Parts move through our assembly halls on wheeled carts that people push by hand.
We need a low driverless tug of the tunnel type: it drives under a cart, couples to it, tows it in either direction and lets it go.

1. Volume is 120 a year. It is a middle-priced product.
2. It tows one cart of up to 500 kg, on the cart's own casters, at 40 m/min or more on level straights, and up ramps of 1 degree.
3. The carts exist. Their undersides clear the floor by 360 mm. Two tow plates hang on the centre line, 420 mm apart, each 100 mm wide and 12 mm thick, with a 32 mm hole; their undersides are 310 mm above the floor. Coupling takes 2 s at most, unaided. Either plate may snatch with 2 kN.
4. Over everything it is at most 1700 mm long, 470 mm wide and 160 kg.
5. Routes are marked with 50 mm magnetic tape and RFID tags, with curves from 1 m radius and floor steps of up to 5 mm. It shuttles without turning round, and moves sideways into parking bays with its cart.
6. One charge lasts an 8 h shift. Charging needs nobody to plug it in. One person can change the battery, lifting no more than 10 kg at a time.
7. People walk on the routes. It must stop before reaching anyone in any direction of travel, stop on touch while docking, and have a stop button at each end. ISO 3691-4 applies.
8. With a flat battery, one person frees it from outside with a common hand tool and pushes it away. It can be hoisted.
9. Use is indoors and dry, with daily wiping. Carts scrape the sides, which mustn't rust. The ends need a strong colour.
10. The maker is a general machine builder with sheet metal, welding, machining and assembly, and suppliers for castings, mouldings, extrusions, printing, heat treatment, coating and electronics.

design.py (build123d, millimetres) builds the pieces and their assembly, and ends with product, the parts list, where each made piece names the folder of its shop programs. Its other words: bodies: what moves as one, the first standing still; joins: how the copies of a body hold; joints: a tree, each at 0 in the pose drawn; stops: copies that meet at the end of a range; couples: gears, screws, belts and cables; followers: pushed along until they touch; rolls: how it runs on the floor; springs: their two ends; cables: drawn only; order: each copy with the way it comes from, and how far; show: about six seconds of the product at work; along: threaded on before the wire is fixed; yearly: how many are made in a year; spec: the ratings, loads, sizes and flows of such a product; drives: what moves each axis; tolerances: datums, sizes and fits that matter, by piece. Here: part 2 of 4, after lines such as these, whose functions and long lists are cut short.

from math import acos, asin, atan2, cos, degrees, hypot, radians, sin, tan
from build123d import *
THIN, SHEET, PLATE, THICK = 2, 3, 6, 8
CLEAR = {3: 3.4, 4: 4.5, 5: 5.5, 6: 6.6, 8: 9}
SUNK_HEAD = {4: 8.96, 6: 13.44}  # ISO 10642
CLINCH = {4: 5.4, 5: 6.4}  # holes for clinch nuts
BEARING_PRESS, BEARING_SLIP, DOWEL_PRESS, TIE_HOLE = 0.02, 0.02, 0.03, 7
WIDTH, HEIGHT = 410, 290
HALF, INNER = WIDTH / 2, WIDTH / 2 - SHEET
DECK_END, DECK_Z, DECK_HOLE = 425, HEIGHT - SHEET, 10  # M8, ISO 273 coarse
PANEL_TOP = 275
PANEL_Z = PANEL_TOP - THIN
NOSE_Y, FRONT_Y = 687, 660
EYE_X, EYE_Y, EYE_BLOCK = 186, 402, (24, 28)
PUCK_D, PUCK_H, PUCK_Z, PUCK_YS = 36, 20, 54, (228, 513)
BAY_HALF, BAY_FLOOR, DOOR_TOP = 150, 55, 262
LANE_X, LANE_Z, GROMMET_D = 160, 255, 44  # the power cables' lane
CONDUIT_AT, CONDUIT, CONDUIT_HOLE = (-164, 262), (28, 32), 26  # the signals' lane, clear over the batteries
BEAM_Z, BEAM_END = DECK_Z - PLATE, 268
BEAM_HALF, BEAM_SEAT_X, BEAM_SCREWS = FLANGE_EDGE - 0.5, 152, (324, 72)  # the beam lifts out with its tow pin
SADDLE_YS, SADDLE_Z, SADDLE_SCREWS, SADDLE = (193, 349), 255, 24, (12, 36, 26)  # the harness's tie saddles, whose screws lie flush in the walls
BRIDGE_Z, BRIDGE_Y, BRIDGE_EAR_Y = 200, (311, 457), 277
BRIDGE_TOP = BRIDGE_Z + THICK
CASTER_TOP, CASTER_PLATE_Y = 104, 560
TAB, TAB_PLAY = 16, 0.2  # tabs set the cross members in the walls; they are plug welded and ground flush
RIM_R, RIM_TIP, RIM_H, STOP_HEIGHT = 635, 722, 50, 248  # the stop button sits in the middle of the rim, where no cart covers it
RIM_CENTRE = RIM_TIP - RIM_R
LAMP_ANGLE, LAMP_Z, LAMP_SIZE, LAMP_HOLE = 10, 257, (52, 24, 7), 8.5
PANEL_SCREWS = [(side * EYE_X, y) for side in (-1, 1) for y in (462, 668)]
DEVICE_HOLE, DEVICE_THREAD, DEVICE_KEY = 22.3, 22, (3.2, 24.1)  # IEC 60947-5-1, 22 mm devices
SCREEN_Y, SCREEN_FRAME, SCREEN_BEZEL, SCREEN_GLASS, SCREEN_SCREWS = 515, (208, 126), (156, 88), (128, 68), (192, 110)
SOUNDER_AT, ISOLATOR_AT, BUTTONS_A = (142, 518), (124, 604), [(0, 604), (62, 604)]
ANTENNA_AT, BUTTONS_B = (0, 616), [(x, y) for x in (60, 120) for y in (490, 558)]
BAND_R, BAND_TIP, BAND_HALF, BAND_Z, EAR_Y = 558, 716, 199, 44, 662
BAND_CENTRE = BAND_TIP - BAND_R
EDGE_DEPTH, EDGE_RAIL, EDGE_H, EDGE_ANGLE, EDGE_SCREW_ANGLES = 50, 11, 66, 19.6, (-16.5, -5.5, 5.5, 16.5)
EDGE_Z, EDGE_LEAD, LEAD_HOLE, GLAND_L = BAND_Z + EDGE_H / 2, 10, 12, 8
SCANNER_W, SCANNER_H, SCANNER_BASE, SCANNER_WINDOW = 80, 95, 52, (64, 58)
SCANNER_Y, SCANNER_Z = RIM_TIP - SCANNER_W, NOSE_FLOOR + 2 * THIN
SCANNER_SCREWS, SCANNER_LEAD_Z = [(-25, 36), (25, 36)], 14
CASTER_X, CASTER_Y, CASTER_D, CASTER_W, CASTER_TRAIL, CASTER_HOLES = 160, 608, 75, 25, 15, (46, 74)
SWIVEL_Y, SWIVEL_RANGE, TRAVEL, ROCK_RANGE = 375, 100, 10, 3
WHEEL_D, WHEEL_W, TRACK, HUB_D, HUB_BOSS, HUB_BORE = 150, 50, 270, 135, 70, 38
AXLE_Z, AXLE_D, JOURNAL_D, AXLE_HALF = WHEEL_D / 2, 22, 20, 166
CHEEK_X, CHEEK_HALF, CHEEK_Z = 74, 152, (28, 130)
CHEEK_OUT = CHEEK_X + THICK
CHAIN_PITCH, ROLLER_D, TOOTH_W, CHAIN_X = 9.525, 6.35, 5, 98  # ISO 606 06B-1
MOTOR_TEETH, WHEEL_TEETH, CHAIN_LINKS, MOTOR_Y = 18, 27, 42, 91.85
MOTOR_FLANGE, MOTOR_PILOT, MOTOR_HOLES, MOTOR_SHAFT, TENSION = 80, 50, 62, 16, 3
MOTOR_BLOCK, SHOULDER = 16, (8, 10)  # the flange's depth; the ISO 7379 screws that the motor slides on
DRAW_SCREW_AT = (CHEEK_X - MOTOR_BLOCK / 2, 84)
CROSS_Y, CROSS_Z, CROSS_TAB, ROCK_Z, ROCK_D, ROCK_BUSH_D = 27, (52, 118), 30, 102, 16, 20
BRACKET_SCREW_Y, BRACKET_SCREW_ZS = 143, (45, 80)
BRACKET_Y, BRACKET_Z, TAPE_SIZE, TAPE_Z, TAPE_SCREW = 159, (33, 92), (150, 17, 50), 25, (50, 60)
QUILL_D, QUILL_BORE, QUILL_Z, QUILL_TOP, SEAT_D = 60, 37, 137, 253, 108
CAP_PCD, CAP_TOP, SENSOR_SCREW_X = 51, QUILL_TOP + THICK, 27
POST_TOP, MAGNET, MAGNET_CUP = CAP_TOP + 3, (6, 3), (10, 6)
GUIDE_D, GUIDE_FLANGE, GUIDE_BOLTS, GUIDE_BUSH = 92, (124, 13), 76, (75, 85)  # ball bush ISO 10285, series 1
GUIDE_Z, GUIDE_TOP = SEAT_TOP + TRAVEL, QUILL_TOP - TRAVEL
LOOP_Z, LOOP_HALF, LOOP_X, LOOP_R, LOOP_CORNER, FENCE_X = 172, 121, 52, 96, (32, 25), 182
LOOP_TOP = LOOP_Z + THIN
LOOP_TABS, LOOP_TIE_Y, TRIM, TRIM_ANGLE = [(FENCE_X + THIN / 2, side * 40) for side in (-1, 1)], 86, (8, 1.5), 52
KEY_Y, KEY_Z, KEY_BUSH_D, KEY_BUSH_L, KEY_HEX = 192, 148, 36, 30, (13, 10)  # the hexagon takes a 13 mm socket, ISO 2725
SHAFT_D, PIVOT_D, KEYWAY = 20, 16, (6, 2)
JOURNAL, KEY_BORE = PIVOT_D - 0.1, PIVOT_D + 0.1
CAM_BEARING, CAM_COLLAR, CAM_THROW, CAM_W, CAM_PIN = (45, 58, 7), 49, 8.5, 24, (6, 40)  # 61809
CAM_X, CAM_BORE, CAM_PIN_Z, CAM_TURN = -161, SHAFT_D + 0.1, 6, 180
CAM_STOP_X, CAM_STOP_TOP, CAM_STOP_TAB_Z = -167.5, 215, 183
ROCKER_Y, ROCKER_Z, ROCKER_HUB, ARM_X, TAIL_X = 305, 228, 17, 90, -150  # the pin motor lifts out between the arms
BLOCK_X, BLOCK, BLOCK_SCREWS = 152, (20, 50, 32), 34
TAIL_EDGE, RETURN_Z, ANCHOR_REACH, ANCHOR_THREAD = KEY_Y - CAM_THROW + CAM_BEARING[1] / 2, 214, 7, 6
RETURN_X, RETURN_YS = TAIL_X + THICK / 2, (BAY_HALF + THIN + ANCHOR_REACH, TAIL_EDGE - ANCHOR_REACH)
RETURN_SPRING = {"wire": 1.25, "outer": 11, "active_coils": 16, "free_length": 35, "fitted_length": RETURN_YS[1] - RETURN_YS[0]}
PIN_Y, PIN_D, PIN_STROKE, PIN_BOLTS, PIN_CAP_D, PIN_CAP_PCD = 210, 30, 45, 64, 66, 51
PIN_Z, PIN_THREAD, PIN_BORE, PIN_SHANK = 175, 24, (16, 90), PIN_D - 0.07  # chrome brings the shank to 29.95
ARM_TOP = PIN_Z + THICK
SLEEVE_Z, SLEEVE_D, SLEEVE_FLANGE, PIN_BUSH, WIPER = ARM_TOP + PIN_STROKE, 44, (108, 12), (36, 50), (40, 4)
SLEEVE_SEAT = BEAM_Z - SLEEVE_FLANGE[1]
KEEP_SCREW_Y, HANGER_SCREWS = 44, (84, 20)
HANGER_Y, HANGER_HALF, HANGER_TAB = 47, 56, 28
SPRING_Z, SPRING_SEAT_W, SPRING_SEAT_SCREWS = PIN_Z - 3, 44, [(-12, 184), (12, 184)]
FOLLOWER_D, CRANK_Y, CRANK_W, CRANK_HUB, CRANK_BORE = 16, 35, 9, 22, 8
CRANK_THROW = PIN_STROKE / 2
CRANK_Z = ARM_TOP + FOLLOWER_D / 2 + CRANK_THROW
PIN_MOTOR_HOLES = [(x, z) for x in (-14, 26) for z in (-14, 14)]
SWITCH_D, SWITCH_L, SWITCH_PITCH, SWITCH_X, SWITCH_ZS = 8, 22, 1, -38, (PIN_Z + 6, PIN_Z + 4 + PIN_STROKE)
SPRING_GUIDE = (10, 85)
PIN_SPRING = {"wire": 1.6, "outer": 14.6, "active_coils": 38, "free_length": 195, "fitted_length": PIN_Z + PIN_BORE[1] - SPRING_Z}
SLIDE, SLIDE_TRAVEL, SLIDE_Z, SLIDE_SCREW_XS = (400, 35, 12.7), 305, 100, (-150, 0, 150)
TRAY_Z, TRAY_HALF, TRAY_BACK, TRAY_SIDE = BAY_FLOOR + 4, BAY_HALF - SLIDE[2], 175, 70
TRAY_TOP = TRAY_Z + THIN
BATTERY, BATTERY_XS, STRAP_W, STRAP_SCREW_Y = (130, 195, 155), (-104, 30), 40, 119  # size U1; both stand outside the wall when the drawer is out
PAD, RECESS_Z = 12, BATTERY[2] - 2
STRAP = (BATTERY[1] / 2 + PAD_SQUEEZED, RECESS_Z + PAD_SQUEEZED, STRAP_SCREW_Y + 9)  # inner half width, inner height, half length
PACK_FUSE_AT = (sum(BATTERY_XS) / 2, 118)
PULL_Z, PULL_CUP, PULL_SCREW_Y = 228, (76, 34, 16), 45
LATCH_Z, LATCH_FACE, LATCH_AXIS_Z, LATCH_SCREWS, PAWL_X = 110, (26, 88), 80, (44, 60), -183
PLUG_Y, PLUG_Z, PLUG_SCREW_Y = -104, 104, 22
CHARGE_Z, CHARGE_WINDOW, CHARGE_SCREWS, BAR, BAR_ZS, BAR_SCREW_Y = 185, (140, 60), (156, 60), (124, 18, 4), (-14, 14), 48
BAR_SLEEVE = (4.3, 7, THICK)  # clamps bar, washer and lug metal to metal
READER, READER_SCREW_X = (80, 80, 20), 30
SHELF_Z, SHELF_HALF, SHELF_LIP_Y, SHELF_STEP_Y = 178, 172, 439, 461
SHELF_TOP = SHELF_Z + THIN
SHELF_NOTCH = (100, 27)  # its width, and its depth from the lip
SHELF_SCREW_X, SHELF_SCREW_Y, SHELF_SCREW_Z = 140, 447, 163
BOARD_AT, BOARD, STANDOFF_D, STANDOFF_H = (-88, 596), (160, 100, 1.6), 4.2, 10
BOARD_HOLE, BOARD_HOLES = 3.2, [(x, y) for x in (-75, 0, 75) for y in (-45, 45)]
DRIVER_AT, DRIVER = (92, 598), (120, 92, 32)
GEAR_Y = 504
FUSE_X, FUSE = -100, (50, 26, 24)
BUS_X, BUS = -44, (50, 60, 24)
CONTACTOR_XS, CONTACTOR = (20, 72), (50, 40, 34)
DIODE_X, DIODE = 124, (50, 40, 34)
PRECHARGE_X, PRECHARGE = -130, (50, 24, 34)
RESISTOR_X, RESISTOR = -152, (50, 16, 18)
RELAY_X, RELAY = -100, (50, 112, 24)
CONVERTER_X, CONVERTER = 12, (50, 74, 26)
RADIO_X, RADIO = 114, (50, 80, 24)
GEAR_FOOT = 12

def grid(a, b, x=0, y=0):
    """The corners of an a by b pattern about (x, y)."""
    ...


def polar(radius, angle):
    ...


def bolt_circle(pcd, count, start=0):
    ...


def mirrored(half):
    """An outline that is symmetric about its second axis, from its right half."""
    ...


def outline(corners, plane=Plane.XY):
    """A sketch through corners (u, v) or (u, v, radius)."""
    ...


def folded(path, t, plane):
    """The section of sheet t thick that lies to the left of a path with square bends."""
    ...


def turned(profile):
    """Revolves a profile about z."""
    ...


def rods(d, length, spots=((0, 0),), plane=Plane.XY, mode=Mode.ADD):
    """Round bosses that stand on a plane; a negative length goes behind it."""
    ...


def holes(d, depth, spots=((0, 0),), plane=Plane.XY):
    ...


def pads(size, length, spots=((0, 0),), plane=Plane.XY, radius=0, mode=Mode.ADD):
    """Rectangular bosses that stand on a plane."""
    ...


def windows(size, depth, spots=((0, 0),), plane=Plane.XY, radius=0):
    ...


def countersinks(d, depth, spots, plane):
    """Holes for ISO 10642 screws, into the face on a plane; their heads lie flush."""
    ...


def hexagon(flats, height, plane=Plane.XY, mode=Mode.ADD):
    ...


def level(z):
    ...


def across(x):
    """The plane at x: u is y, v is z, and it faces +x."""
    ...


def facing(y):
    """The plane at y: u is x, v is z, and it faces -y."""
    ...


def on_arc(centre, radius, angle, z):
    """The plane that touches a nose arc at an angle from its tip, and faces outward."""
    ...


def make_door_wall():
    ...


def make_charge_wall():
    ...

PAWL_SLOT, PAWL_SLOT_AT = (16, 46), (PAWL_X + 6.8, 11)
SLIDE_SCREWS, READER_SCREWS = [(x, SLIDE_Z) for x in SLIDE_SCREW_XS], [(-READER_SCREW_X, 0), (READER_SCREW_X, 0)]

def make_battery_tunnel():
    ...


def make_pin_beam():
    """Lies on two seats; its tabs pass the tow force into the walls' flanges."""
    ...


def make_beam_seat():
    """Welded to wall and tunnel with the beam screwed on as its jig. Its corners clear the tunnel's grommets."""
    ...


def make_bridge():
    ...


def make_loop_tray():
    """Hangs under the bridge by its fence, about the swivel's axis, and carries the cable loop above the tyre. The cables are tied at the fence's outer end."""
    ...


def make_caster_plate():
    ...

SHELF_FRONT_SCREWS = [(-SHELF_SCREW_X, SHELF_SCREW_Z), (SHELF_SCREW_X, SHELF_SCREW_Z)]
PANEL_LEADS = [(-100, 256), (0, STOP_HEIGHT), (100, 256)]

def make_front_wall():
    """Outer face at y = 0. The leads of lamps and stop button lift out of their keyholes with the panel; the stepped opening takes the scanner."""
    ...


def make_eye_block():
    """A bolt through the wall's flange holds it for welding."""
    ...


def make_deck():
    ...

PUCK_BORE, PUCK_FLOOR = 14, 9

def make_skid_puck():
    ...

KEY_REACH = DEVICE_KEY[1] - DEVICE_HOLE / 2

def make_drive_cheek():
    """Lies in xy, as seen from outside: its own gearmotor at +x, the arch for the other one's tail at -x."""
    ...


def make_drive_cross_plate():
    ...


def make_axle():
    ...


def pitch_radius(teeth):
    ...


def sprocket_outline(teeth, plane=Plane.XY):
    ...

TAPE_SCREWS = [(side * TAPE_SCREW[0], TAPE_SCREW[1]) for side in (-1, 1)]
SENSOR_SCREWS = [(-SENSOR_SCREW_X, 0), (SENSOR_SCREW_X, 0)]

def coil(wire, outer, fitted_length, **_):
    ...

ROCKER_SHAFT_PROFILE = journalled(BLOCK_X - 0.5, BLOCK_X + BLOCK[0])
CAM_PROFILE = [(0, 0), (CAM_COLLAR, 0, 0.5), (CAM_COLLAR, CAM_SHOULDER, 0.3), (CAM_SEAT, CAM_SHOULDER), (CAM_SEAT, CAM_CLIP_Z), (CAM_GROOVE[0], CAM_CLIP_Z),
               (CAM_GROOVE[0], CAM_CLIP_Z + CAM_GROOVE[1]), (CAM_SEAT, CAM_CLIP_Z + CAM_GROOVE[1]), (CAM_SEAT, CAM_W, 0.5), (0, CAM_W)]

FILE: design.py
def make_lift_cam():
    """An eccentric, about its ball bearing's axis. Half a turn, at under 6 N m, lifts the wheels 7 mm and ends on the stop 15 degrees past dead centre."""
    with BuildPart() as cam:
        turned(CAM_PROFILE)
        holes(CAM_BORE, CAM_W, [(CAM_THROW, 0)])
        holes(CAM_PIN[0] - DOWEL_PRESS, 2 * CAM_COLLAR, [(0, CAM_PIN_Z)], across(-CAM_COLLAR))
    return cam.part


def make_cam_stop():
    """Stands on the tunnel and straddles the cam shaft, whose stop pin swings below it from one side to the other."""
    root, tip, edge = BAY_HALF + THIN, KEY_Y + CAM_PIN[1] - 6, KEY_Z + CAM_PIN[0] / 2
    with BuildPart() as stop:
        extrude(outline([(root, edge), (tip, edge, 2), (tip, edge + 16, 6), (root + 10, CAM_STOP_TOP, 6), (root, CAM_STOP_TOP)]), PLATE)
        pads((2 * THIN, TAB), PLATE, [(root, CAM_STOP_TAB_Z)])
        holes(SHAFT_D + 3, PLATE, [(KEY_Y, KEY_Z)])
    return stop.part


KEY_GROOVE = (34, 1.85)  # DIN 471, 36 mm
KEY_RECESS, KEY_NECK = (27, -14), SHEET + 0.2
KEY_BUSH_PROFILE = [(KEY_BORE, -KEY_BUSH_L, 0.8), (KEY_BUSH_D, -KEY_BUSH_L, 1), (KEY_BUSH_D, -KEY_NECK - KEY_GROOVE[1]), (KEY_GROOVE[0], -KEY_NECK - KEY_GROOVE[1]),
                    (KEY_GROOVE[0], -KEY_NECK), (KEY_BUSH_D, -KEY_NECK), (KEY_BUSH_D, 0), (40, 0), (40, 2, 0.5), (KEY_RECESS[0], 2, 0.5), KEY_RECESS,
                    (KEY_BORE, KEY_RECESS[1])]


def make_key_bush():
    with BuildPart() as bush:
        turned(KEY_BUSH_PROFILE)
    return bush.part


KEYWAY_FLOOR = SHAFT_D / 2 - KEYWAY[1]


def make_rocker_shaft():
    """A keyway from each end clocks the levers for welding, and ends where the arms sit."""
    with BuildPart() as shaft:
        turned(ROCKER_SHAFT_PROFILE)
        with BuildSketch(facing(KEYWAY_FLOOR)):
            with Locations(*((0, end * (ARM_X + BLOCK_X + KEYWAY[0]) / 2) for end in (-1, 1))):
                SlotCenterToCenter(BLOCK_X + KEYWAY[0] - ARM_X, KEYWAY[0], rotation=90)
        extrude(amount=-KEYWAY[1], mode=Mode.SUBTRACT)
    return shaft.part


def keyed_eye():
    holes(SHAFT_D + TAB_PLAY, THICK)
    pads((KEYWAY[0] - TAB_PLAY, 2 * KEYWAY[1]), THICK, [(0, SHAFT_D / 2 + TAB_PLAY)])


def link(first_d, second_d, second, plane=Plane.XY):
    """Two round ends and their tangents; the first is at the origin."""
    length, way = hypot(*second), degrees(atan2(second[1], second[0]))
    spread = degrees(acos((first_d - second_d) / 2 / length))
    near = [Vector(*polar(first_d / 2, way + angle)) for angle in (spread, 180, -spread)]
    far = [Vector(*second) + Vector(*polar(second_d / 2, way + angle)) for angle in (-spread, 0, spread)]
    with BuildSketch(plane) as sketch:
        with BuildLine():
            ThreePointArc(*near)
            Line(near[2], far[0])
            ThreePointArc(*far)
            Line(far[2], near[0])
        make_face()
    return sketch.sketch


def make_rocker_arm():
    nose_d = 18
    nose = (SWIVEL_Y - ROCKER_Y, GUIDE_TOP - 0.5 - nose_d / 2 - ROCKER_Z)
    with BuildPart() as arm:
        extrude(link(2 * ROCKER_HUB, 12, (nose[0], nose[1] - 2)), THICK)
        rods(nose_d, THICK, [nose])
        keyed_eye()
    return arm.part


def make_rocker_tail():
    """Its upright edge lies on the eccentric's ball bearing; its knee clears the cable loop."""
    edge, foot, hook = TAIL_EDGE - ROCKER_Y, KEY_Z - 14 - ROCKER_Z, RETURN_Z - ROCKER_Z
    with BuildPart() as tail:
        extrude(outline([(edge, foot, 3), (edge + 16, foot, 3), (edge + 22, -30, 12), (20, -14, 15), (15, 22, 15), (edge, hook + 9, 4)]), THICK)
        keyed_eye()
        holes(4, ANCHOR_THREAD + 2, [(hook, THICK / 2)], across(edge))
    return tail.part


def make_return_spring():
    return coil(**RETURN_SPRING)


PIVOT_Z = ROCKER_Z - BRIDGE_TOP


def make_rocker_block():
    with BuildPart() as block:
        pads(BLOCK, BLOCK[2])
        holes(PIVOT_D, BLOCK[0], [(0, PIVOT_Z)], across(-BLOCK[0] / 2))
        holes(CLEAR[6], BLOCK[2], [(0, -BLOCK_SCREWS / 2), (0, BLOCK_SCREWS / 2)])
    return block.part


# ---------------------------------------------------------------- tow pin

PIN_RELIEF = (22.4, 2)
TOW_PIN_PROFILE = [(PIN_BORE[0], PIN_Z, 0.5), (PIN_THREAD, PIN_Z, 0.8), (PIN_THREAD, ARM_TOP - PIN_RELIEF[1]), (PIN_RELIEF[0], ARM_TOP - PIN_RELIEF[1]),
                   (PIN_RELIEF[0], ARM_TOP), (PIN_SHANK, ARM_TOP, 0.5), (PIN_SHANK, HEIGHT, 2.5), (0, HEIGHT),
                   (0, PIN_Z + PIN_BORE[1]), (PIN_BORE[0], PIN_Z + PIN_BORE[1])]


def make_tow_pin():
    with BuildPart() as pin:
        turned(TOW_PIN_PROFILE)
    return pin.part


def make_tow_arm():
    """The roller presses on it 29 to 37 mm from the pin's axis. Two horns flank the crank and run along the hanger; one passes the switches."""
    back, edge, notch, tip = HANGER_Y - 0.6, CRANK_Y - 1.5, CRANK_THROW + 9.5, 8 - SWITCH_X
    with BuildPart() as arm:
        extrude(outline(mirrored([(16, -20, 12), (tip, 22, 8), (tip, back, 2), (notch, back, 2), (notch, edge, 1.5)])), THICK)
        holes(PIN_THREAD, THICK)
    return arm.part


SLEEVE_PROFILE = [(PIN_D + 1, SLEEVE_Z, 0.8), (SLEEVE_D, SLEEVE_Z, 0.5), (SLEEVE_D, SLEEVE_SEAT), (SLEEVE_FLANGE[0], SLEEVE_SEAT, 0.5), (SLEEVE_FLANGE[0], BEAM_Z, 0.5),
                  (PIN_CAP_D, BEAM_Z), (PIN_CAP_D, DECK_Z, 0.8), (WIPER[0], DECK_Z, 0.5), (WIPER[0], DECK_Z - WIPER[1]), (PIN_BUSH[0], DECK_Z - WIPER[1], 0.5),
                  (PIN_BUSH[0], DECK_Z - WIPER[1] - PIN_BUSH[1]), (PIN_D + 1, DECK_Z - WIPER[1] - PIN_BUSH[1])]
PIN_CAP_SCREWS, PIN_CAP_THREAD = bolt_circle(PIN_CAP_PCD, 4), 9
KEEP_SCREWS, HANGER_BORE = [(0, -KEEP_SCREW_Y), (0, KEEP_SCREW_Y)], (10, 6)
PIN_MOTOR_SCREWS = [(x, CRANK_Z + z) for x, z in PIN_MOTOR_HOLES]


def make_pin_sleeve():
    with BuildPart() as sleeve:
        turned(SLEEVE_PROFILE)
        holes(8, -SLEEVE_FLANGE[1], grid(PIN_BOLTS, PIN_BOLTS), level(BEAM_Z))
        holes(6, -SLEEVE_FLANGE[1], KEEP_SCREWS, level(BEAM_Z))
        holes(4, -PIN_CAP_THREAD, PIN_CAP_SCREWS, level(DECK_Z))
        with Locations(*((x, y, BEAM_Z) for x, y in grid(*HANGER_SCREWS))):
            CounterBoreHole(CLEAR[5] / 2, HANGER_BORE[0] / 2, HANGER_BORE[1], SLEEVE_FLANGE[1])
    return sleeve.part


def make_pin_cap():
    with BuildPart() as cap:
        rods(PIN_CAP_D, SHEET)
        holes(PIN_D + 1, SHEET)
        holes(CLEAR[4], SHEET, PIN_CAP_SCREWS)
    return cap.part


def make_pin_hanger():
    """Hangs from the sleeve by two tabs, and carries the gearmotor and the spring's seat on its web."""
    out, low, high = HANGER_Y + SHEET, SPRING_Z + SHEET, SLEEVE_SEAT - 2 * SHEET
    with BuildPart() as hanger:
        extrude(outline(mirrored([(HANGER_HALF, low, 4), (HANGER_HALF, high)]), facing(out)), SHEET)
        for x in (-HANGER_HALF, HANGER_HALF - HANGER_TAB):
            extrude(folded([(out, high - SHEET), (out, SLEEVE_SEAT), (-20, SLEEVE_SEAT)], SHEET, across(x)), HANGER_TAB)
        holes(CLINCH[5], -SHEET, grid(*HANGER_SCREWS), level(SLEEVE_SEAT))
        holes(14, SHEET, [(0, CRANK_Z)], facing(out))
        holes(CLEAR[4], SHEET, PIN_MOTOR_SCREWS, facing(out))
        holes(SWITCH_D, SHEET, [(SWITCH_X, z) for z in SWITCH_ZS], facing(out))
        holes(4, SHEET, SPRING_SEAT_SCREWS, facing(out))
    return hanger.part


def make_spring_seat():
    """Goes on last: its guide leads the free spring straight up into the pin."""
    out, bottom = HANGER_Y + 2 * SHEET, SPRING_Z - SHEET
    with BuildPart() as seat:
        extrude(folded([(-16, bottom), (out, bottom), (out, SPRING_SEAT_SCREWS[0][1] + 7)], SHEET, Plane.YZ), SPRING_SEAT_W / 2, both=True)
        holes(CLEAR[5], SHEET, plane=level(bottom))
        holes(CLEAR[4], SHEET, SPRING_SEAT_SCREWS, facing(out))
    return seat.part


def make_pin_crank():
    """About z, with the follower's stud at -y and a set screw opposite."""
    with BuildPart() as crank:
        extrude(link(CRANK_HUB, 14, (0, -CRANK_THROW)), CRANK_W)
        holes(CRANK_BORE, CRANK_W)
        holes(6, CRANK_W, [(0, -CRANK_THROW)])
        holes(4, -CRANK_HUB, [(0, CRANK_W / 2)], Plane.XZ)
    return crank.part


GUIDE_THREAD = 9
SPRING_GUIDE_PROFILE = [(5, 0), (SPRING_GUIDE[0], 0), (*SPRING_GUIDE, 1.5), (0, SPRING_GUIDE[1]), (0, GUIDE_THREAD), (5, GUIDE_THREAD)]


def make_spring_guide():
    with BuildPart() as guide:
        turned(SPRING_GUIDE_PROFILE)
    return guide.part


def make_pin_spring():
    return coil(**PIN_SPRING)


# ---------------------------------------------------------------- battery drawer and shelves

PULL_SCREWS = [(-PULL_SCREW_Y, PULL_Z), (PULL_SCREW_Y, PULL_Z)]


def make_battery_door():
    """Outer face at x = 0."""
    with BuildPart() as door:
        pads((2 * BAY_HALF - 2, DOOR_TOP - BAY_FLOOR - 2), SHEET, [(0, (DOOR_TOP + BAY_FLOOR) / 2)], Plane.YZ, 2)
        windows((PULL_CUP[0] + 1, PULL_CUP[1] + 1), SHEET, [(0, PULL_Z)], Plane.YZ, 4)
        windows((LATCH_FACE[0] + 0.6, LATCH_FACE[1] + 0.6), SHEET, [(0, LATCH_Z)], Plane.YZ, 5)
        holes(CLINCH[4], SHEET, PULL_SCREWS, Plane.YZ)
        holes(4, SHEET, grid(*LATCH_SCREWS, 0, LATCH_Z), Plane.YZ)
    return door.part


STRAP_SCREWS = [(x, side * STRAP_SCREW_Y) for x in BATTERY_XS for side in (-1, 1)]
PACK_FUSE_SCREWS = [(PACK_FUSE_AT[0] + side * (FUSE[0] + GEAR_FOOT) / 2, PACK_FUSE_AT[1]) for side in (-1, 1)]
PLUG_SCREWS = [(PLUG_Y + side * PLUG_SCREW_Y, PLUG_Z) for side in (-1, 1)]


def make_battery_tray():
    """Its sides run on past the back and stop the drawer at the far wall."""
    top, floor_end, back_half = TRAY_Z + TRAY_SIDE, TRAY_BACK - 2 * THIN, TRAY_HALF - 3 * THIN
    with BuildPart() as tray:
        extrude(folded([(-TRAY_HALF, top), (-TRAY_HALF, TRAY_Z), (TRAY_HALF, TRAY_Z), (TRAY_HALF, top)], THIN, Plane.YZ), INNER, both=True)
        windows((WIDTH, 28), INNER - floor_end, [(0, TRAY_Z)], across(floor_end))
        extrude(folded([(floor_end - THIN, TRAY_Z), (TRAY_BACK, TRAY_Z), (TRAY_BACK, top)], THIN, Plane.XZ), back_half, both=True)
        windows(PAWL_SLOT, THIN, [PAWL_SLOT_AT], level(TRAY_Z), 1)
        holes(CLEAR[4], 2 * TRAY_HALF, SLIDE_SCREWS, facing(TRAY_HALF))
        holes(CLINCH[5], THIN, STRAP_SCREWS, level(TRAY_Z))
        holes(CLINCH[4], THIN, PACK_FUSE_SCREWS, level(TRAY_Z))
        holes(CLEAR[4], -THIN, PLUG_SCREWS, across(TRAY_BACK))
        windows((28, 16), -THIN, [(PLUG_Y, PLUG_Z)], across(TRAY_BACK), 4)
    return tray.part


def make_battery_strap():
    side, top, foot = STRAP
    with BuildPart() as strap:
        extrude(folded([(-foot, 0), (-side, 0), (-side, top), (side, top), (side, 0), (foot, 0)], THIN, Plane.YZ), STRAP_W / 2, both=True)
        holes(CLEAR[5], THIN, [(0, -STRAP_SCREW_Y), (0, STRAP_SCREW_Y)])
    return strap.part


BAR_SCREWS = [(side * BAR_SCREW_Y, z) for z in BAR_ZS for side in (-1, 1)]


def make_charge_insulator():
    with BuildPart() as insulator:
        pads((CHARGE_SCREWS[0] + 16, CHARGE_SCREWS[1] + 16), THICK, radius=5)
        holes(CLEAR[4], THICK, grid(*CHARGE_SCREWS))
        holes(BAR_SLEEVE[1] + 0.2, THICK, BAR_SCREWS)
    return insulator.part


def make_charge_bar():
    with BuildPart() as bar:
        pads(BAR, BAR[2], radius=4)
        countersinks(4, BAR[2], [(-BAR_SCREW_Y, 0), (BAR_SCREW_Y, 0)], level(BAR[2]))
    return bar.part


def gear_screws(x):
    """Fuse, relays and the like share one hole spacing."""
    return [(x, GEAR_Y + side * (FUSE[0] + GEAR_FOOT) / 2) for side in (-1, 1)]


DRIVER_HOLES = (DRIVER[0] + GEAR_FOOT, DRIVER[1] - 20)
DRIVER_SCREWS = grid(*DRIVER_HOLES, *DRIVER_AT)
STANDOFFS = [(BOARD_AT[0] + x, BOARD_AT[1] + y) for x, y in BOARD_HOLES]
POWER_SCREWS = [spot for x in (RESISTOR_X, PRECHARGE_X, FUSE_X, BUS_X, *CONTACTOR_XS, DIODE_X) for spot in gear_screws(x)]
LOGIC_SCREWS = [spot for x in (RELAY_X, CONVERTER_X, RADIO_X) for spot in gear_screws(x)]


def shelf(screws):
    """Hooks over the bridge and is screwed to the front wall."""
    front = FRONT_Y - 2 * THIN
    path = [(SHELF_LIP_Y, BRIDGE_TOP), (SHELF_STEP_Y - THIN, BRIDGE_TOP), (SHELF_STEP_Y - THIN, SHELF_Z), (front, SHELF_Z), (front, SHELF_SCREW_Z - 11)]
    with BuildPart() as plate:
        extrude(folded(path, THIN, Plane.YZ), SHELF_HALF, both=True)
        windows((CLEAR[5], CLEAR[5] + 2), THIN, [(side * SHELF_SCREW_X, SHELF_SCREW_Y) for side in (-1, 1)], level(BRIDGE_TOP), 2.5)
        windows((SHELF_NOTCH[0], 2 * SHELF_NOTCH[1]), -BRIDGE_TOP, [(0, SHELF_LIP_Y)], level(BRIDGE_TOP + THIN), 2)  # passes the quill cap's tail and the cables on the drum
        holes(CLINCH[5], -THIN, SHELF_FRONT_SCREWS, facing(front))
        holes(STANDOFF_D, THIN, STANDOFFS, level(SHELF_Z))
        holes(CLINCH[4], THIN, DRIVER_SCREWS + screws, level(SHELF_Z))
        holes(TIE_HOLE, THIN, grid(2 * (SHELF_HALF - 9), 60, 0, GEAR_Y), level(SHELF_Z))
        windows((132, 18), -SHELF_Z, [(0, front)], level(SHELF_TOP), 3)  # passes the scanner, its leads and the bumper's
    return plate.part


def make_power_shelf():
    return shelf(POWER_SCREWS)


def make_logic_shelf():
    return shelf(LOGIC_SCREWS)


def make_control_board():
    with BuildPart() as board:
        pads(BOARD, BOARD[2])
        holes(BOARD_HOLE, BOARD[2], BOARD_HOLES)
    return board.part


# ---------------------------------------------------------------- standard parts

def make_cap_screw(d, length):
    head, key = {3: (5.5, 2.5), 4: (7, 3), 5: (8.5, 4), 6: (10, 5), 8: (13, 6)}[d]  # ISO 4762
    with BuildPart() as screw:
        turned([(0, -length), (d, -length, 0.4), (d, 0), (head, 0), (head, d, 0.4), (0, d)])
        hexagon(key, -0.55 * d, level(d), Mode.SUBTRACT)
    return screw.part


def make_button_screw(d, length):
    head, key, height = 1.9 * d if d < 8 else 14, {4: 2.5, 5: 3, 8: 5}[d], 0.55 * d  # ISO 7380
    with BuildPart() as screw:
        turned([(0, -length), (d, -length, 0.4), (d, 0), (head, 0), (head, 0.15 * height), (0.88 * head, 0.45 * height), (0.46 * head, height), (0, height)])
        hexagon(key, -0.6 * height, level(height), Mode.SUBTRACT)
    return screw.part


def make_sunk_screw(d, length):
    with BuildPart() as screw:
        turned([(0, -length), (d, -length, 0.4), (d, (d - SUNK_HEAD[d]) / 2), (SUNK_HEAD[d], 0), (0, 0)])
        hexagon({4: 2.5, 6: 4}[d], -0.45 * d, mode=Mode.SUBTRACT)
    return screw.part


SHOULDER_THREAD = 11


def make_shoulder_screw():
    d, length = SHOULDER
    with BuildPart() as screw:
        turned([(0, -SHOULDER_THREAD), (6, -SHOULDER_THREAD, 0.5), (6, 0), (d, 0), (d, length), (13, length), (13, length + 5.5, 0.4), (0, length + 5.5)])
        hexagon(4, -3.3, level(length + 5.5), Mode.SUBTRACT)
    return screw.part


def make_set_screw(d, length):
    with BuildPart() as screw:
        turned([(0, -length), (d, -length, 0.5), (d, 0), (0, 0)])
        hexagon(d / 2, -d / 2, mode=Mode.SUBTRACT)
    return screw.part


def make_nut(d, flats, height):
    with BuildPart() as nut:
        hexagon(flats, height)
        holes(d, height)
    return nut.part


def make_lock_nut(d, flats, height):
    with BuildPart() as nut:
        hexagon(flats, 0.8 * d)
        rods(flats - 0.4, height)
        holes(d, height)
    return nut.part


def make_clinch_nut(d):
    body = {4: 7.9, 5: 8.7}[d]
    with BuildPart() as nut:
        turned([(d, -0.9), (CLINCH[d], -0.9), (CLINCH[d], 0), (body, 0), (body, 2), (d, 2)])
    return nut.part


def make_ring(bore, outside, width):
    """Washers, bushes, bearing rings and standoffs."""
    with BuildPart() as ring:
        rods(outside, width)
        holes(bore, width)
    return ring.part


def make_circlip(bore, outside):
    with BuildPart() as clip:
        add(make_ring(bore, outside, 1.75))
        windows((outside / 2, 7), 1.75, [(outside / 2, 0)])
    return clip.part


def make_dowel(d, length):
    with BuildPart() as dowel:
        turned([(0, 0), (d, 0, d / 10), (d, length, d / 10), (0, length)])
    return dowel.part


def make_magnet():
    with BuildPart() as magnet:
        rods(*MAGNET)
        chamfer(magnet.edges().filter_by(GeomType.CIRCLE), 0.3)
    return magnet.part


S6 = {20: 0.04, 36: 0.05}  # what bronze bushes are sold over their size; their bores are sold E6, and drawn as pressing leaves them (ISO 4379)


def make_bush(bore, outside, length):
    return make_ring(bore, outside + S6[outside], length)


def make_guide_bush():
    return make_ring(QUILL_D + 0.06, *GUIDE_BUSH)  # its balls close the gap to the quill


def make_rock_bush():
    outside = ROCK_BUSH_D + S6[ROCK_BUSH_D]
    with BuildPart() as bush:
        turned([(ROCK_D, -2), (26, -2), (26, 0), (outside, 0), (outside, THICK, 0.4), (ROCK_D, THICK)])
    return bush.part


def make_grommet(d, wall, sleeve=1.5):
    with BuildPart() as grommet:
        turned([(d - 4, -sleeve), (d + 2, -sleeve), (d + 2, 0), (d, 0), (d, wall), (d + 2, wall), (d + 2, wall + 1.5), (d - 4, wall + 1.5)])
    return grommet.part


def make_edge_trim():
    """Its steel-cored jaws close 0.2 further than the sheet that they grip."""
    (deep, wall), grip = TRIM, 0.1
    with BuildPart() as trim:
        inner, outer, low, high = LOOP_R - wall, LOOP_R - wall + deep, LOOP_Z - wall, LOOP_TOP + wall
        section = [(inner, low, 2), (outer, low), (outer, LOOP_Z + grip), (LOOP_R, LOOP_Z), (LOOP_R, LOOP_TOP), (outer, LOOP_TOP - grip), (outer, high), (inner, high, 2)]
        revolve(outline(section, Plane.XZ.rotated((0, 0, -TRIM_ANGLE))), Axis.Z, 2 * TRIM_ANGLE)
    return trim.part


SADDLE_FOOT, SADDLE_INSERTS = 8, [(0, -SADDLE_SCREWS / 2), (0, SADDLE_SCREWS / 2)]


def make_tie_saddle():
    with BuildPart() as saddle:
        pads(SADDLE, SADDLE_FOOT, radius=3)
        pads((SADDLE[0], 14), SADDLE[2], radius=2)
        windows((6, 3), SADDLE[1], [(0, SADDLE[2] - 5)], facing(SADDLE[1] / 2))
        holes(4, SADDLE_FOOT, SADDLE_INSERTS)
    return saddle.part


def make_spring_anchor():
    with BuildPart() as anchor:
        turned([(0, -ANCHOR_THREAD), (4, -ANCHOR_THREAD, 0.4), (4, 0), (7, 0), (7, 2), (0, 2)])
        extrude(outline(mirrored([(3, 2), (3, ANCHOR_REACH + 2, 2.9)]), across(-0.75)), 1.5)
        holes(3, 1.5, [(0, ANCHOR_REACH - 1)], across(-0.75))
    return anchor.part


def make_eye_bolt():
    with BuildPart() as bolt:  # DIN 580 M8
        turned([(0, -13), (8, -13, 0.6), (8, 0), (20, 0), (20, 3), (15, 7), (0, 7)])
        with Locations(Location((0, 0, 18.5), (90, 0, 0))):
            Torus(14, 4)
    return bolt.part


# ---------------------------------------------------------------- bought units

MOTOR_LEAD, MOTOR_ELBOW, DRAW_THREAD = (-80, 48), 14, 13
DRAW_HOLE = (DRAW_SCREW_AT[1] - AXLE_Z, -MOTOR_BLOCK / 2)


def make_gearmotor_case():
    """Flange at z = 0; behind it the planetary gearbox, motor, brake and encoder."""
    with BuildPart() as case:
        pads((MOTOR_FLANGE, MOTOR_FLANGE), -MOTOR_BLOCK, radius=6)
        turned([(0, 3), (MOTOR_PILOT, 3, 0.5), (MOTOR_PILOT, -8), (78, -8), (78, -56, 1), (72, -56), (72, -60), (76, -60), (76, -120, 1.5), (70, -120),
                (70, -146, 1.5), (54, -146), (54, -160, 3), (0, -160)])
        rods(16, -MOTOR_LEAD[1] - 8, [(0, MOTOR_LEAD[0])], Plane.XZ)
        rods(12, MOTOR_ELBOW, [(0, MOTOR_LEAD[1])], level(MOTOR_LEAD[0]))
        holes(5, -DRAW_THREAD, [DRAW_HOLE], across(MOTOR_FLANGE / 2))
        holes(MOTOR_SHAFT + 0.1, -23, plane=level(3))
        holes(6, -14, grid(MOTOR_HOLES, MOTOR_HOLES))
    return case.part


KEY_TOP, SPROCKET_HUB_Z, SPROCKET_SET_Z = MOTOR_SHAFT / 2 + 2, 10, 16
MOTOR_TEETH_Z = CHAIN_X - TOOTH_W / 2 - CHEEK_X


def make_gearmotor_shaft():
    with BuildPart() as shaft:
        turned([(0, -20), (MOTOR_SHAFT, -20), (MOTOR_SHAFT, 28, 0.8), (0, 28)])
        pads((5, 5), 16, [(0, KEY_TOP - 2.5)], level(SPROCKET_HUB_Z))  # DIN 6885
    return shaft.part


def make_motor_sprocket():
    with BuildPart() as sprocket:
        extrude(sprocket_outline(MOTOR_TEETH, level(MOTOR_TEETH_Z)), TOOTH_W)
        rods(36, MOTOR_TEETH_Z - SPROCKET_HUB_Z, plane=level(SPROCKET_HUB_Z))
        holes(MOTOR_SHAFT, 30)
        windows((5, 5), 30, [(0, KEY_TOP - 2.2)])
        holes(5, -10, [(0, SPROCKET_SET_Z)], facing(KEY_TOP))
    return sprocket.part

def make_drive_chain():
    """In xy, round the wheel's sprocket at the origin and the motor's on +x."""
    big, small = pitch_radius(WHEEL_TEETH), pitch_radius(MOTOR_TEETH)
    on_big = [Vector(*polar(big, 180 - k * 360 / WHEEL_TEETH)) for k in range(8)]
    on_small = [Vector(MOTOR_Y, 0) + Vector(*polar(small, k * 360 / MOTOR_TEETH)) for k in range(5)]
    free = CHAIN_LINKS // 2 - len(on_big) - len(on_small) + 2
    strand = [on_big[-1] + (on_small[-1] - on_big[-1]) * (k / free) for k in range(1, free)]
    upper = [(p.X, p.Y) for p in on_big + strand + on_small[::-1]]
    rollers = upper + [(x, -y) for x, y in upper[1:-1]]
    with BuildPart() as chain:
        extrude(link(2 * big + 8.2, 2 * small + 8.2, (MOTOR_Y, 0)), 5.5, both=True)
        extrude(link(2 * big - 8.2, 2 * small - 8.2, (MOTOR_Y, 0)), 5.5, both=True, mode=Mode.SUBTRACT)
        windows((4 * MOTOR_Y, 2 * MOTOR_Y), 5.72, plane=level(-2.86))
        rods(ROLLER_D, 5.72, rollers, level(-2.86))
        rods(3.28, 13, rollers, level(-6.5))
    return chain.part


def make_tape_sensor():
    """Back at y = 0."""
    with BuildPart() as sensor:
        pads(TAPE_SIZE, TAPE_SIZE[2], [(0, TAPE_SIZE[1] / 2)], level(TAPE_Z), 2)
        rods(10, 6, [(0, TAPE_SIZE[1] / 2)], level(TAPE_Z + TAPE_SIZE[2]))
        holes(CLEAR[4], -TAPE_SIZE[1], TAPE_SCREWS, Plane.XZ)
    return sensor.part


def make_swivel_sensor():
    with BuildPart() as sensor:
        turned([(0, 4), (30, 4), (30, 0), (40, 0), (40, 14, 1.5), (0, 14)])
        pads((16, 12), 4, [(side * (SENSOR_SCREW_X - 2), 0) for side in (-1, 1)], radius=3)
        holes(CLEAR[4], 4, SENSOR_SCREWS)
    return sensor.part


def make_pin_motor_case():
    """Mounting face at y = 0, the shaft through the origin, the motor toward +x."""
    with BuildPart() as case:
        pads((56, 40), -32, [(8, 0)], Plane.XZ, 4)
        rods(31, 52, [(16, -4)], across(36))
        holes(CRANK_BORE + 0.1, -14, plane=Plane.XZ)
        holes(4, -10, PIN_MOTOR_HOLES, Plane.XZ)
    return case.part


def make_pin_motor_shaft():
    with BuildPart() as shaft:
        rods(CRANK_BORE, 28, plane=facing(14))
        windows((CRANK_BORE, 2), 12, [(0, CRANK_BORE / 2)], facing(-2))
    return shaft.part


def make_follower_stud():
    with BuildPart() as stud:
        turned([(0, -8), (6, -8), (6, 0), (11, 0), (11, 1), (8, 1), (8, 11), (11, 11), (11, 12), (0, 12)])
        hexagon(3, -3, level(12), Mode.SUBTRACT)
    return stud.part


def make_pin_switch():
    with BuildPart() as switch:
        turned([(0, 0), (SWITCH_D, 0), (SWITCH_D, SWITCH_L - 4), (6, SWITCH_L - 4), (6, SWITCH_L), (0, SWITCH_L)])
    return switch.part


CASTER_AXLE_Z, CASTER_GAP = CASTER_D / 2 - CASTER_TOP, CASTER_W / 2 + 3


def make_caster_top():
    with BuildPart() as top:
        pads((CASTER_HOLES[0] + 20, CASTER_HOLES[1] + 20), -4, radius=8)
        turned([(0, -2), (56, -2), (56, -14), (14, -14), (14, -20), (24, -20), (24, -23), (0, -23)])
        holes(CLEAR[8], -4, grid(*CASTER_HOLES))
    return top.part


def make_caster_fork():
    with BuildPart() as fork:
        rods(58, -5.8, plane=level(-14.1))
        for x in (-CASTER_GAP - 3, CASTER_GAP):
            extrude(outline([(-18, -16), (18, -16), (CASTER_TRAIL + 16, CASTER_AXLE_Z - 10, 8), (CASTER_TRAIL - 8, CASTER_AXLE_Z - 10, 8)], across(x)), 3)
        rods(12, 2 * (CASTER_GAP + 6), [(CASTER_TRAIL, CASTER_AXLE_Z)], across(-CASTER_GAP - 6))
        holes(14.1, -20)
    return fork.part


def make_caster_wheel():
    half = [(CASTER_D, CASTER_W / 2, 3), (56, CASTER_W / 2), (56, 9), (22, 9), (22, CASTER_GAP - 0.2), (12.1, CASTER_GAP - 0.2)]
    with BuildPart() as wheel:
        turned([*((d, -z, *c) for d, z, *c in reversed(half)), *half])
    return wheel.part


def make_safety_edge():
    with BuildPart() as edge:
        section = [(BAND_R, 0), (BAND_R + EDGE_DEPTH, 0, 6), (BAND_R + EDGE_DEPTH, EDGE_H, 6), (BAND_R, EDGE_H)]
        revolve(outline(section, Plane.XZ.rotated((0, 0, 90 - EDGE_ANGLE))), Axis.Z, 2 * EDGE_ANGLE)
        for angle in EDGE_SCREW_ANGLES:
            holes(5, EDGE_RAIL + 1, plane=on_arc(0, BAND_R - 1, angle, EDGE_H / 2))
        rods(EDGE_LEAD - 2, GLAND_L + 1, plane=on_arc(0, BAND_R - GLAND_L, 0, EDGE_H / 2))
    return edge.part


def make_scanner_head():
    """The base, with its back at y = 0."""
    with BuildPart() as head:
        extrude(outline(mirrored([(SCANNER_W / 2, 0), (SCANNER_W / 2, SCANNER_W, 16)])), SCANNER_BASE)
        holes(4, -9, SCANNER_SCREWS, Plane.XZ)
        rods(LEAD_HOLE - 2, GLAND_L, [(0, SCANNER_LEAD_Z)], Plane.XZ)
    return head.part


def make_scanner_window():
    with BuildPart() as window:
        turned([(0, SCANNER_BASE), (SCANNER_WINDOW[0], SCANNER_BASE), (SCANNER_WINDOW[1], SCANNER_H, 2), (0, SCANNER_H)])
    return window.part


def make_lamp():
    """Its foot follows the rim."""
    with BuildPart() as lamp:
        pads(LAMP_SIZE, LAMP_SIZE[2] + 1, plane=level(-1), radius=4)
        fillet(lamp.edges().group_by(Axis.Z)[-1], 2.5)
        holes(2 * RIM_R, 2 * RIM_H, [(0, -RIM_R)], facing(RIM_H))
        rods(8, -11, plane=level(1))
    return lamp.part


def barrel(length):
    """What a 22 mm device has behind the panel."""
    return [(0, -length), (20, -length), (20, -12), (DEVICE_THREAD, -12), (DEVICE_THREAD, 0)]


STOP_DEPTH, DEVICE_DEPTH, ANTENNA_DEPTH = 38, 26, 8


def key_lug():
    pads((DEVICE_KEY[0] - 0.4, 3), -THIN + 0.2, [(0, KEY_REACH - 1.8)])


def make_stop_button_body():
    with BuildPart() as body:
        turned([*barrel(STOP_DEPTH), (48, 0), (48, 6, 1), (43, 6), (43, 3), (16, 3), (16, -6), (0, -6)])
        key_lug()
    return body.part


def make_stop_button_head():
    with BuildPart() as head:
        rods(16, 14, plane=level(-6))
        rods(38, 10, plane=level(8))
        fillet(head.edges().group_by(Axis.Z)[-1], 6)
    return head.part


def make_push_button():
    with BuildPart() as button:
        turned([*barrel(DEVICE_DEPTH), (27, 0), (27, 3.5, 1.5), (19, 3.5), (19, 2), (18, 2), (18, 4, 0.5), (0, 4)])
    return button.part


def make_sounder():
    with BuildPart() as sounder:
        turned([*barrel(DEVICE_DEPTH), (48, 0), (48, 7, 2), (38, 7), (38, 5), (0, 5)])
        holes(4, -3, [(0, 0), *bolt_circle(22, 8)], level(5))
    return sounder.part


def make_antenna():
    with BuildPart() as antenna:
        turned([(0, -ANTENNA_DEPTH), (DEVICE_THREAD, -ANTENNA_DEPTH), (DEVICE_THREAD, 0), (44, 0), (42, 12), (0, 12)])
        fillet(antenna.edges().group_by(Axis.Z)[-1], 5)
    return antenna.part


ISOLATOR = (44, 44, 34)


def make_isolator_body():
    with BuildPart() as body:
        pads(ISOLATOR, -ISOLATOR[2], plane=level(-THIN), radius=5)
        rods(DEVICE_THREAD, THIN + 8, plane=level(-THIN))
        key_lug()
    return body.part


def make_isolator_knob():
    with BuildPart() as knob:
        turned([(DEVICE_THREAD, 0), (50, 0), (50, 4, 1), (44, 4), (42, 15, 2.5), (0, 15), (0, 9), (DEVICE_THREAD, 9)])
    return knob.part


SCREEN_BACK = (176, 100, 28)


def make_touch_screen():
    """Its flange lies under the panel, at z = 0."""
    with BuildPart() as screen:
        pads((SCREEN_FRAME[0] - 2, SCREEN_FRAME[1] - 2), -3, radius=5)
        pads(SCREEN_BACK, -SCREEN_BACK[2], radius=4)
        pads(SCREEN_BEZEL, THIN + 4, radius=2)
        windows(SCREEN_GLASS, -2, plane=level(THIN + 4), radius=2)
        holes(CLEAR[4], -3, grid(*SCREEN_SCREWS))
    return screen.part


TERMINAL = (47, 76, 20)  # with lug, bolt and cap


def make_battery():
    """The strap's foam lies in the handle recess of its lid."""
    with BuildPart() as battery:
        pads(BATTERY, RECESS_Z, radius=5)
        chamfer(battery.edges().group_by(Axis.Z)[-1], 1.5)
        pads((42, BATTERY[1] - 4), BATTERY[2] - RECESS_Z, [(side * (STRAP_W / 2 + 21.1), 0) for side in (-1, 1)], level(RECESS_Z), 3)
        rods(16, TERMINAL[2], [(TERMINAL[0], side * TERMINAL[1]) for side in (-1, 1)], level(BATTERY[2]))
    return battery.part


def make_strap_pad():
    """Lines the strap, which squeezes it by a third on the lid and on both ends."""
    (side, top, _), end, foot = STRAP, BATTERY[1] / 2, 20
    with BuildPart() as pad:
        extrude(outline([(-side, foot), (-end, foot), (-end, RECESS_Z), (end, RECESS_Z), (end, foot), (side, foot), (side, top, THIN), (-side, top, THIN)], Plane.YZ),
                STRAP_W / 2, both=True)
    return pad.part


SLIDE_WEB, SLIDE_RACE, SLIDE_END, SLIDE_HOLES = 4, 24, 10, [(x, 0) for x in SLIDE_SCREW_XS]


def make_slide_rail():
    """Its back is at y = 0; its lug is the out-stop."""
    length, height, width = SLIDE
    with BuildPart() as rail:
        pads((length, height), width - 1.7, plane=Plane.XZ)
        windows((length, SLIDE_RACE), width, plane=facing(-SLIDE_WEB))
        pads((6, 10), 3, [(length / 2 - SLIDE_END - SLIDE_TRAVEL - 3, 0)], facing(-SLIDE_WEB))
        holes(4, SLIDE_WEB, SLIDE_HOLES, Plane.XZ)
    return rail.part


def make_slide_runner():
    length, _, width = SLIDE
    with BuildPart() as runner:
        pads((length, SLIDE_RACE - 0.2), width - SLIDE_WEB - 0.5, plane=facing(-SLIDE_WEB - 0.5))
        windows((length - SLIDE_END, 12), 3, [(-SLIDE_END / 2, 0)], facing(-SLIDE_WEB - 0.5))
        holes(4, width, SLIDE_HOLES, Plane.XZ)
    return runner.part


def make_door_pull():
    """Recessed; its flange lies on the door at z = 0."""
    with BuildPart() as pull:
        pads((2 * PULL_SCREW_Y + 10, PULL_CUP[1] + 8), 1.5, radius=5)
        pads(PULL_CUP, -PULL_CUP[2], radius=4)
        windows((PULL_CUP[0] - 3, PULL_CUP[1] - 3), -PULL_CUP[2], plane=level(1.5), radius=3)
        pads((PULL_CUP[0] - 2, 10), 1.5, [(0, PULL_CUP[1] / 2 - 5)])
        holes(CLEAR[4], 1.5, [(-PULL_SCREW_Y, 0), (PULL_SCREW_Y, 0)])
    return pull.part


LATCH_DEPTH = PAWL_X + INNER


def make_latch_body():
    """Behind the door, whose inner face is z = 0; +z is inward."""
    spindle = [(0, LATCH_AXIS_Z - LATCH_Z)]
    with BuildPart() as body:
        pads((LATCH_SCREWS[0] + 12, LATCH_FACE[1]), 3, radius=4)
        pads(LATCH_FACE, LATCH_DEPTH + SHEET + 0.8, plane=level(-SHEET - 1), radius=5)
        windows((16, 48), 6, [(0, 14)], level(-SHEET - 1), 4)
        holes(21, 6, spindle, level(-SHEET - 1))
        holes(10.1, LATCH_DEPTH, spindle)
        holes(CLEAR[4], 3, grid(*LATCH_SCREWS))
    return body.part


def make_latch_pawl():
    with BuildPart() as pawl:
        rods(20, -5, plane=level(1.9))
        pads((5, 18), -4, plane=level(-3), radius=2)
        rods(10, LATCH_DEPTH)
        extrude(link(18, 12, (0, BAY_FLOOR - THIN - 1 - LATCH_AXIS_Z), level(LATCH_DEPTH)), SHEET)
    return pawl.part


PLUG_BASE, PLUG_NOSE = (56, 28, 9), (28, 14, 10)


def make_drawer_plug():
    with BuildPart() as plug:
        pads(PLUG_BASE, PLUG_BASE[2], radius=3)
        pads(PLUG_NOSE, PLUG_NOSE[2], plane=level(PLUG_BASE[2]), radius=3)
        holes(4, PLUG_BASE[2], [(-PLUG_SCREW_Y, 0), (PLUG_SCREW_Y, 0)])
    return plug.part


def make_drawer_socket():
    depth = INNER - TRAY_BACK - PLUG_BASE[2] - 1
    with BuildPart() as socket:
        pads(PLUG_BASE, -depth, radius=3)
        windows((PLUG_NOSE[0] + 1, PLUG_NOSE[1] + 1), PLUG_NOSE[2], plane=level(-depth), radius=3)
        holes(4, -9, [(-PLUG_SCREW_Y, 0), (PLUG_SCREW_Y, 0)])
    return socket.part


def make_tag_reader():
    with BuildPart() as reader:
        pads(READER, -READER[2], radius=8)
        holes(CLEAR[4], -READER[2], READER_SCREWS)
        holes(9, READER[2] - 6, READER_SCREWS, level(-READER[2]))
    return reader.part


def make_motor_driver():
    with BuildPart() as driver:
        pads((DRIVER[0] + 2 * GEAR_FOOT, DRIVER[1]), 4, radius=3)
        pads(DRIVER, DRIVER[2], radius=2)
        windows((4, 50), -8, [(x, 18) for x in range(-48, 49, 8)], level(DRIVER[2]))
        holes(CLEAR[4], 4, grid(*DRIVER_HOLES))
    return driver.part


def make_shelf_unit(size, terminals):
    """A cased unit on two feet, with a row of terminals along each end of its top."""
    length, width, height = size
    with BuildPart() as unit:
        pads((14, length + 2 * GEAR_FOOT), 4, radius=3)
        pads((width, length), height - 4, radius=2)
        pads((6, 10), 4, [((k - (terminals - 1) / 2) * 12, side * (length / 2 - 6)) for k in range(terminals) for side in (-1, 1)], level(height - 4))
        holes(CLEAR[4], 4, [(x, y - GEAR_Y) for x, y in gear_screws(0)])
    return unit.part


# ---------------------------------------------------------------- places

UP, DOWN, RIGHT, LEFT, OUT, IN = (0, 0, 1), (0, 0, -1), (1, 0, 0), (-1, 0, 0), (0, 1, 0), (0, -1, 0)
ENDS = END_A, END_B = Rot(0, 0, 180), Location()
SIDES = Location(), Rot(0, 0, 180)


def at(x, y, z, axis=UP):
    """A place whose z points along axis; if that is level, its y is up."""
    return Plane((x, y, z), x_dir=RIGHT if axis[2] else (-axis[1], axis[0], 0), z_dir=axis).location


def on_level(spots, z, axis=UP):
    return [at(x, y, z, axis) for x, y in spots]


def on_side(spots, x, axis):
    return [at(x, y, z, axis) for y, z in spots]


def on_front(spots, y, axis):
    return [at(x, y, z, axis) for x, z in spots]


def within(frames, places=(Location(),)):
    return [frame * place for frame in frames for place in places]


def put(piece, frames, places=(Location(),)):
    return [place * piece for place in within(frames, places)]


UNITS = within(ENDS, [Pos(0, SWIVEL_Y, 0)])
HALVES = within(UNITS, SIDES)
WHEELS = within(HALVES, [at(TRACK / 2, 0, AXLE_Z, RIGHT)])
MOTORS = within(HALVES, [at(CHEEK_X, MOTOR_Y, AXLE_Z, RIGHT)])
BRACKET_SCREWS = [at(side[0] * (CHEEK_OUT + SHEET), BRACKET_SCREW_Y, z, side) for side in (LEFT, RIGHT) for z in BRACKET_SCREW_ZS]
PINS = within(ENDS, [Pos(0, PIN_Y, 0)])
FOLLOWERS = within(PINS, [at(0, CRANK_Y, CRANK_Z - CRANK_THROW, IN)])
CAM_SHAFTS = within(ENDS, [at(0, KEY_Y, KEY_Z, RIGHT)])
CAMS = within(CAM_SHAFTS, [Pos(-CAM_THROW, 0, CAM_X)])
ROCKERS = within(ENDS, [at(0, ROCKER_Y, ROCKER_Z, RIGHT)])
KEY_HOLES = within(ENDS, [at(-HALF, KEY_Y, KEY_Z, LEFT), at(HALF, KEY_Y, KEY_Z, RIGHT)])
PUCKS = within(SIDES, on_side([(side * y, PUCK_Z) for y in PUCK_YS for side in (-1, 1)], -INNER, RIGHT))
SADDLES = within(SIDES, on_side(mirrored([(y, SADDLE_Z) for y in SADDLE_YS]), -INNER, RIGHT))
CASTERS = [Pos(x, y, CASTER_TOP) for y in (-CASTER_Y, CASTER_Y) for x in (-CASTER_X, CASTER_X)]
BUMPERS = within(ENDS, [Pos(0, BAND_CENTRE, BAND_Z)])
SCANNERS = within(ENDS, [Pos(0, SCANNER_Y, SCANNER_Z)])
LAMPS = within(ENDS, [on_arc(RIM_CENTRE, RIM_R, angle, LAMP_Z).location for angle in (-LAMP_ANGLE, LAMP_ANGLE)])
STOPS = within(ENDS, [on_arc(RIM_CENTRE, RIM_R, 0, STOP_HEIGHT).location])
BUTTONS = within([END_A], on_level(BUTTONS_A, PANEL_TOP)) + within([END_B], on_level(BUTTONS_B, PANEL_TOP))
SOUNDER, ANTENNA, ISOLATOR_PLACE = END_A * Pos(*SOUNDER_AT, PANEL_TOP), END_B * Pos(*ANTENNA_AT, PANEL_TOP), END_A * Pos(*ISOLATOR_AT, PANEL_TOP)
STOP_NUTS = within(STOPS, [Pos(0, 0, -1.3)])  # a rubber washer lies between them and the bowed rim
RING_NUTS = [STOP_NUTS[0], SOUNDER, *BUTTONS[:2], STOP_NUTS[1], ANTENNA, *BUTTONS[2:]]
SCREEN = END_A * Pos(0, SCREEN_Y, PANEL_Z)
CHARGER = at(INNER, 0, CHARGE_Z, RIGHT)
SLIDES = [Location((0, BAY_HALF, SLIDE_Z)), Location((0, -BAY_HALF, SLIDE_Z), (180, 0, 0))]
TUNNEL_SIDES = ((BAY_HALF, OUT), (-BAY_HALF, IN))
BATTERIES = [Pos(x, 0, TRAY_TOP) * side for x, side in zip(BATTERY_XS, SIDES)]
TUNNEL_NUTS = on_level(READER_SCREWS, BAY_FLOOR) + within(ENDS, [at(RETURN_X, BAY_HALF, RETURN_Z, IN)])
GEAR_NUTS = within([END_A], on_level(DRIVER_SCREWS + POWER_SCREWS, SHELF_Z, DOWN)) + within([END_B], on_level(DRIVER_SCREWS + LOGIC_SCREWS, SHELF_Z, DOWN))
PANEL_NUTS = on_level([(x, end * y) for x, y in PANEL_SCREWS for end in (-1, 1)], PANEL_Z - SHEET, DOWN)

if __name__ == "__main__":
    assembly = Compound(children=[
        Pos(-HALF, 0, 0) * make_door_wall(),  # Door wall-1
        Location((HALF, 0, 0), (0, 0, 180)) * make_charge_wall(),  # Charge wall-1
        Location() * make_battery_tunnel(),  # Battery tunnel-1
        *put(make_pin_beam(), PINS, [Pos(0, 0, BEAM_Z)]),  # Pin beam
        *put(make_beam_seat(), PINS, [side * Pos(0, 0, BEAM_Z - PLATE) for side in SIDES]),  # Beam seat
        *put(make_sunk_screw(6, 12), PINS, on_level(grid(*BEAM_SCREWS), DECK_Z)),  # Beam screw
        *put(make_bridge(), UNITS, [Pos(0, 0, BRIDGE_Z)]),  # Bridge
        *put(make_loop_tray(), HALVES),  # Loop tray
        *put(make_edge_trim(), HALVES),  # Edge trim
        *put(make_cam_stop(), ENDS, [at(CAM_STOP_X - PLATE / 2, 0, 0, RIGHT)]),  # Cam stop
        *put(make_caster_plate(), ENDS, [Pos(0, 0, CASTER_TOP)]),  # Caster plate
        *put(make_front_wall(), ENDS, [Pos(0, FRONT_Y, 0)]),  # Front wall
        *put(make_eye_block(), on_level(grid(2 * EYE_X, 2 * EYE_Y), DECK_Z - SHEET - THICK)),  # Eye block
        Pos(0, 0, DECK_Z) * make_deck(),  # Deck-1
        *put(make_eye_bolt(), on_level(grid(2 * EYE_X, 2 * EYE_Y), HEIGHT)),  # Eye bolt
        *put(make_button_screw(8, 20), PINS, on_level(grid(PIN_BOLTS, PIN_BOLTS), HEIGHT)),  # Deck screw
        *put(make_skid_puck(), PUCKS),  # Skid puck
        *put(make_sunk_screw(4, 20), PUCKS, [at(0, 0, -SHEET, DOWN)]),  # Puck screw
        *put(make_ring(4.3, 9, 0.8), PUCKS, [Pos(0, 0, PUCK_FLOOR)]),  # Puck washer
        *put(make_lock_nut(4, 7, 5), PUCKS, [Pos(0, 0, PUCK_FLOOR + 0.8)]),  # Puck nut
        *put(make_clinch_nut(5), PANEL_NUTS),  # Wall clinch nut
        *put(make_clinch_nut(4), TUNNEL_NUTS),  # Tunnel clinch nut
        at(CONDUIT_AT[0], 0.5 - BAY_HALF, CONDUIT_AT[1], OUT) * make_ring(*CONDUIT, 2 * BAY_HALF - 1),  # Conduit-1
        *put(make_grommet(LEAD_HOLE, THIN), ENDS, on_front(PANEL_LEADS, FRONT_Y - THIN, OUT)),  # Lead grommet
        *(at(LANE_X, y, LANE_Z, side) * make_grommet(GROMMET_D, THIN) for y, side in TUNNEL_SIDES),  # Tunnel grommet
        *(at(CONDUIT_AT[0], y, CONDUIT_AT[1], side) * make_grommet(CONDUIT_HOLE, THIN, 8) for y, side in TUNNEL_SIDES),  # Conduit grommet
        *put(make_tie_saddle(), SADDLES),  # Tie saddle
        *put(make_sunk_screw(4, 10), SADDLES, on_level(SADDLE_INSERTS, -SHEET, DOWN)),  # Saddle screw

        *put(make_caster_top(), CASTERS),  # Caster top
        *put(make_caster_fork(), CASTERS),  # Caster fork
        *put(make_caster_wheel(), CASTERS, [at(0, CASTER_TRAIL, CASTER_AXLE_Z, RIGHT)]),  # Caster wheel
        *put(make_cap_screw(8, 12), CASTERS, on_level(grid(*CASTER_HOLES), -4, DOWN)),  # Caster screw

        *put(make_drive_cheek(), HALVES, [at(CHEEK_X, 0, 0, RIGHT)]),  # Drive cheek
        *put(make_drive_cross_plate(), HALVES, [at(0, CROSS_Y, 0, OUT)]),  # Drive cross plate
        *put(make_rock_bush(), HALVES, [at(0, CROSS_Y, ROCK_Z, OUT)]),  # Rock bush
        *put(make_axle(), UNITS, [at(0, 0, AXLE_Z, RIGHT)]),  # Axle
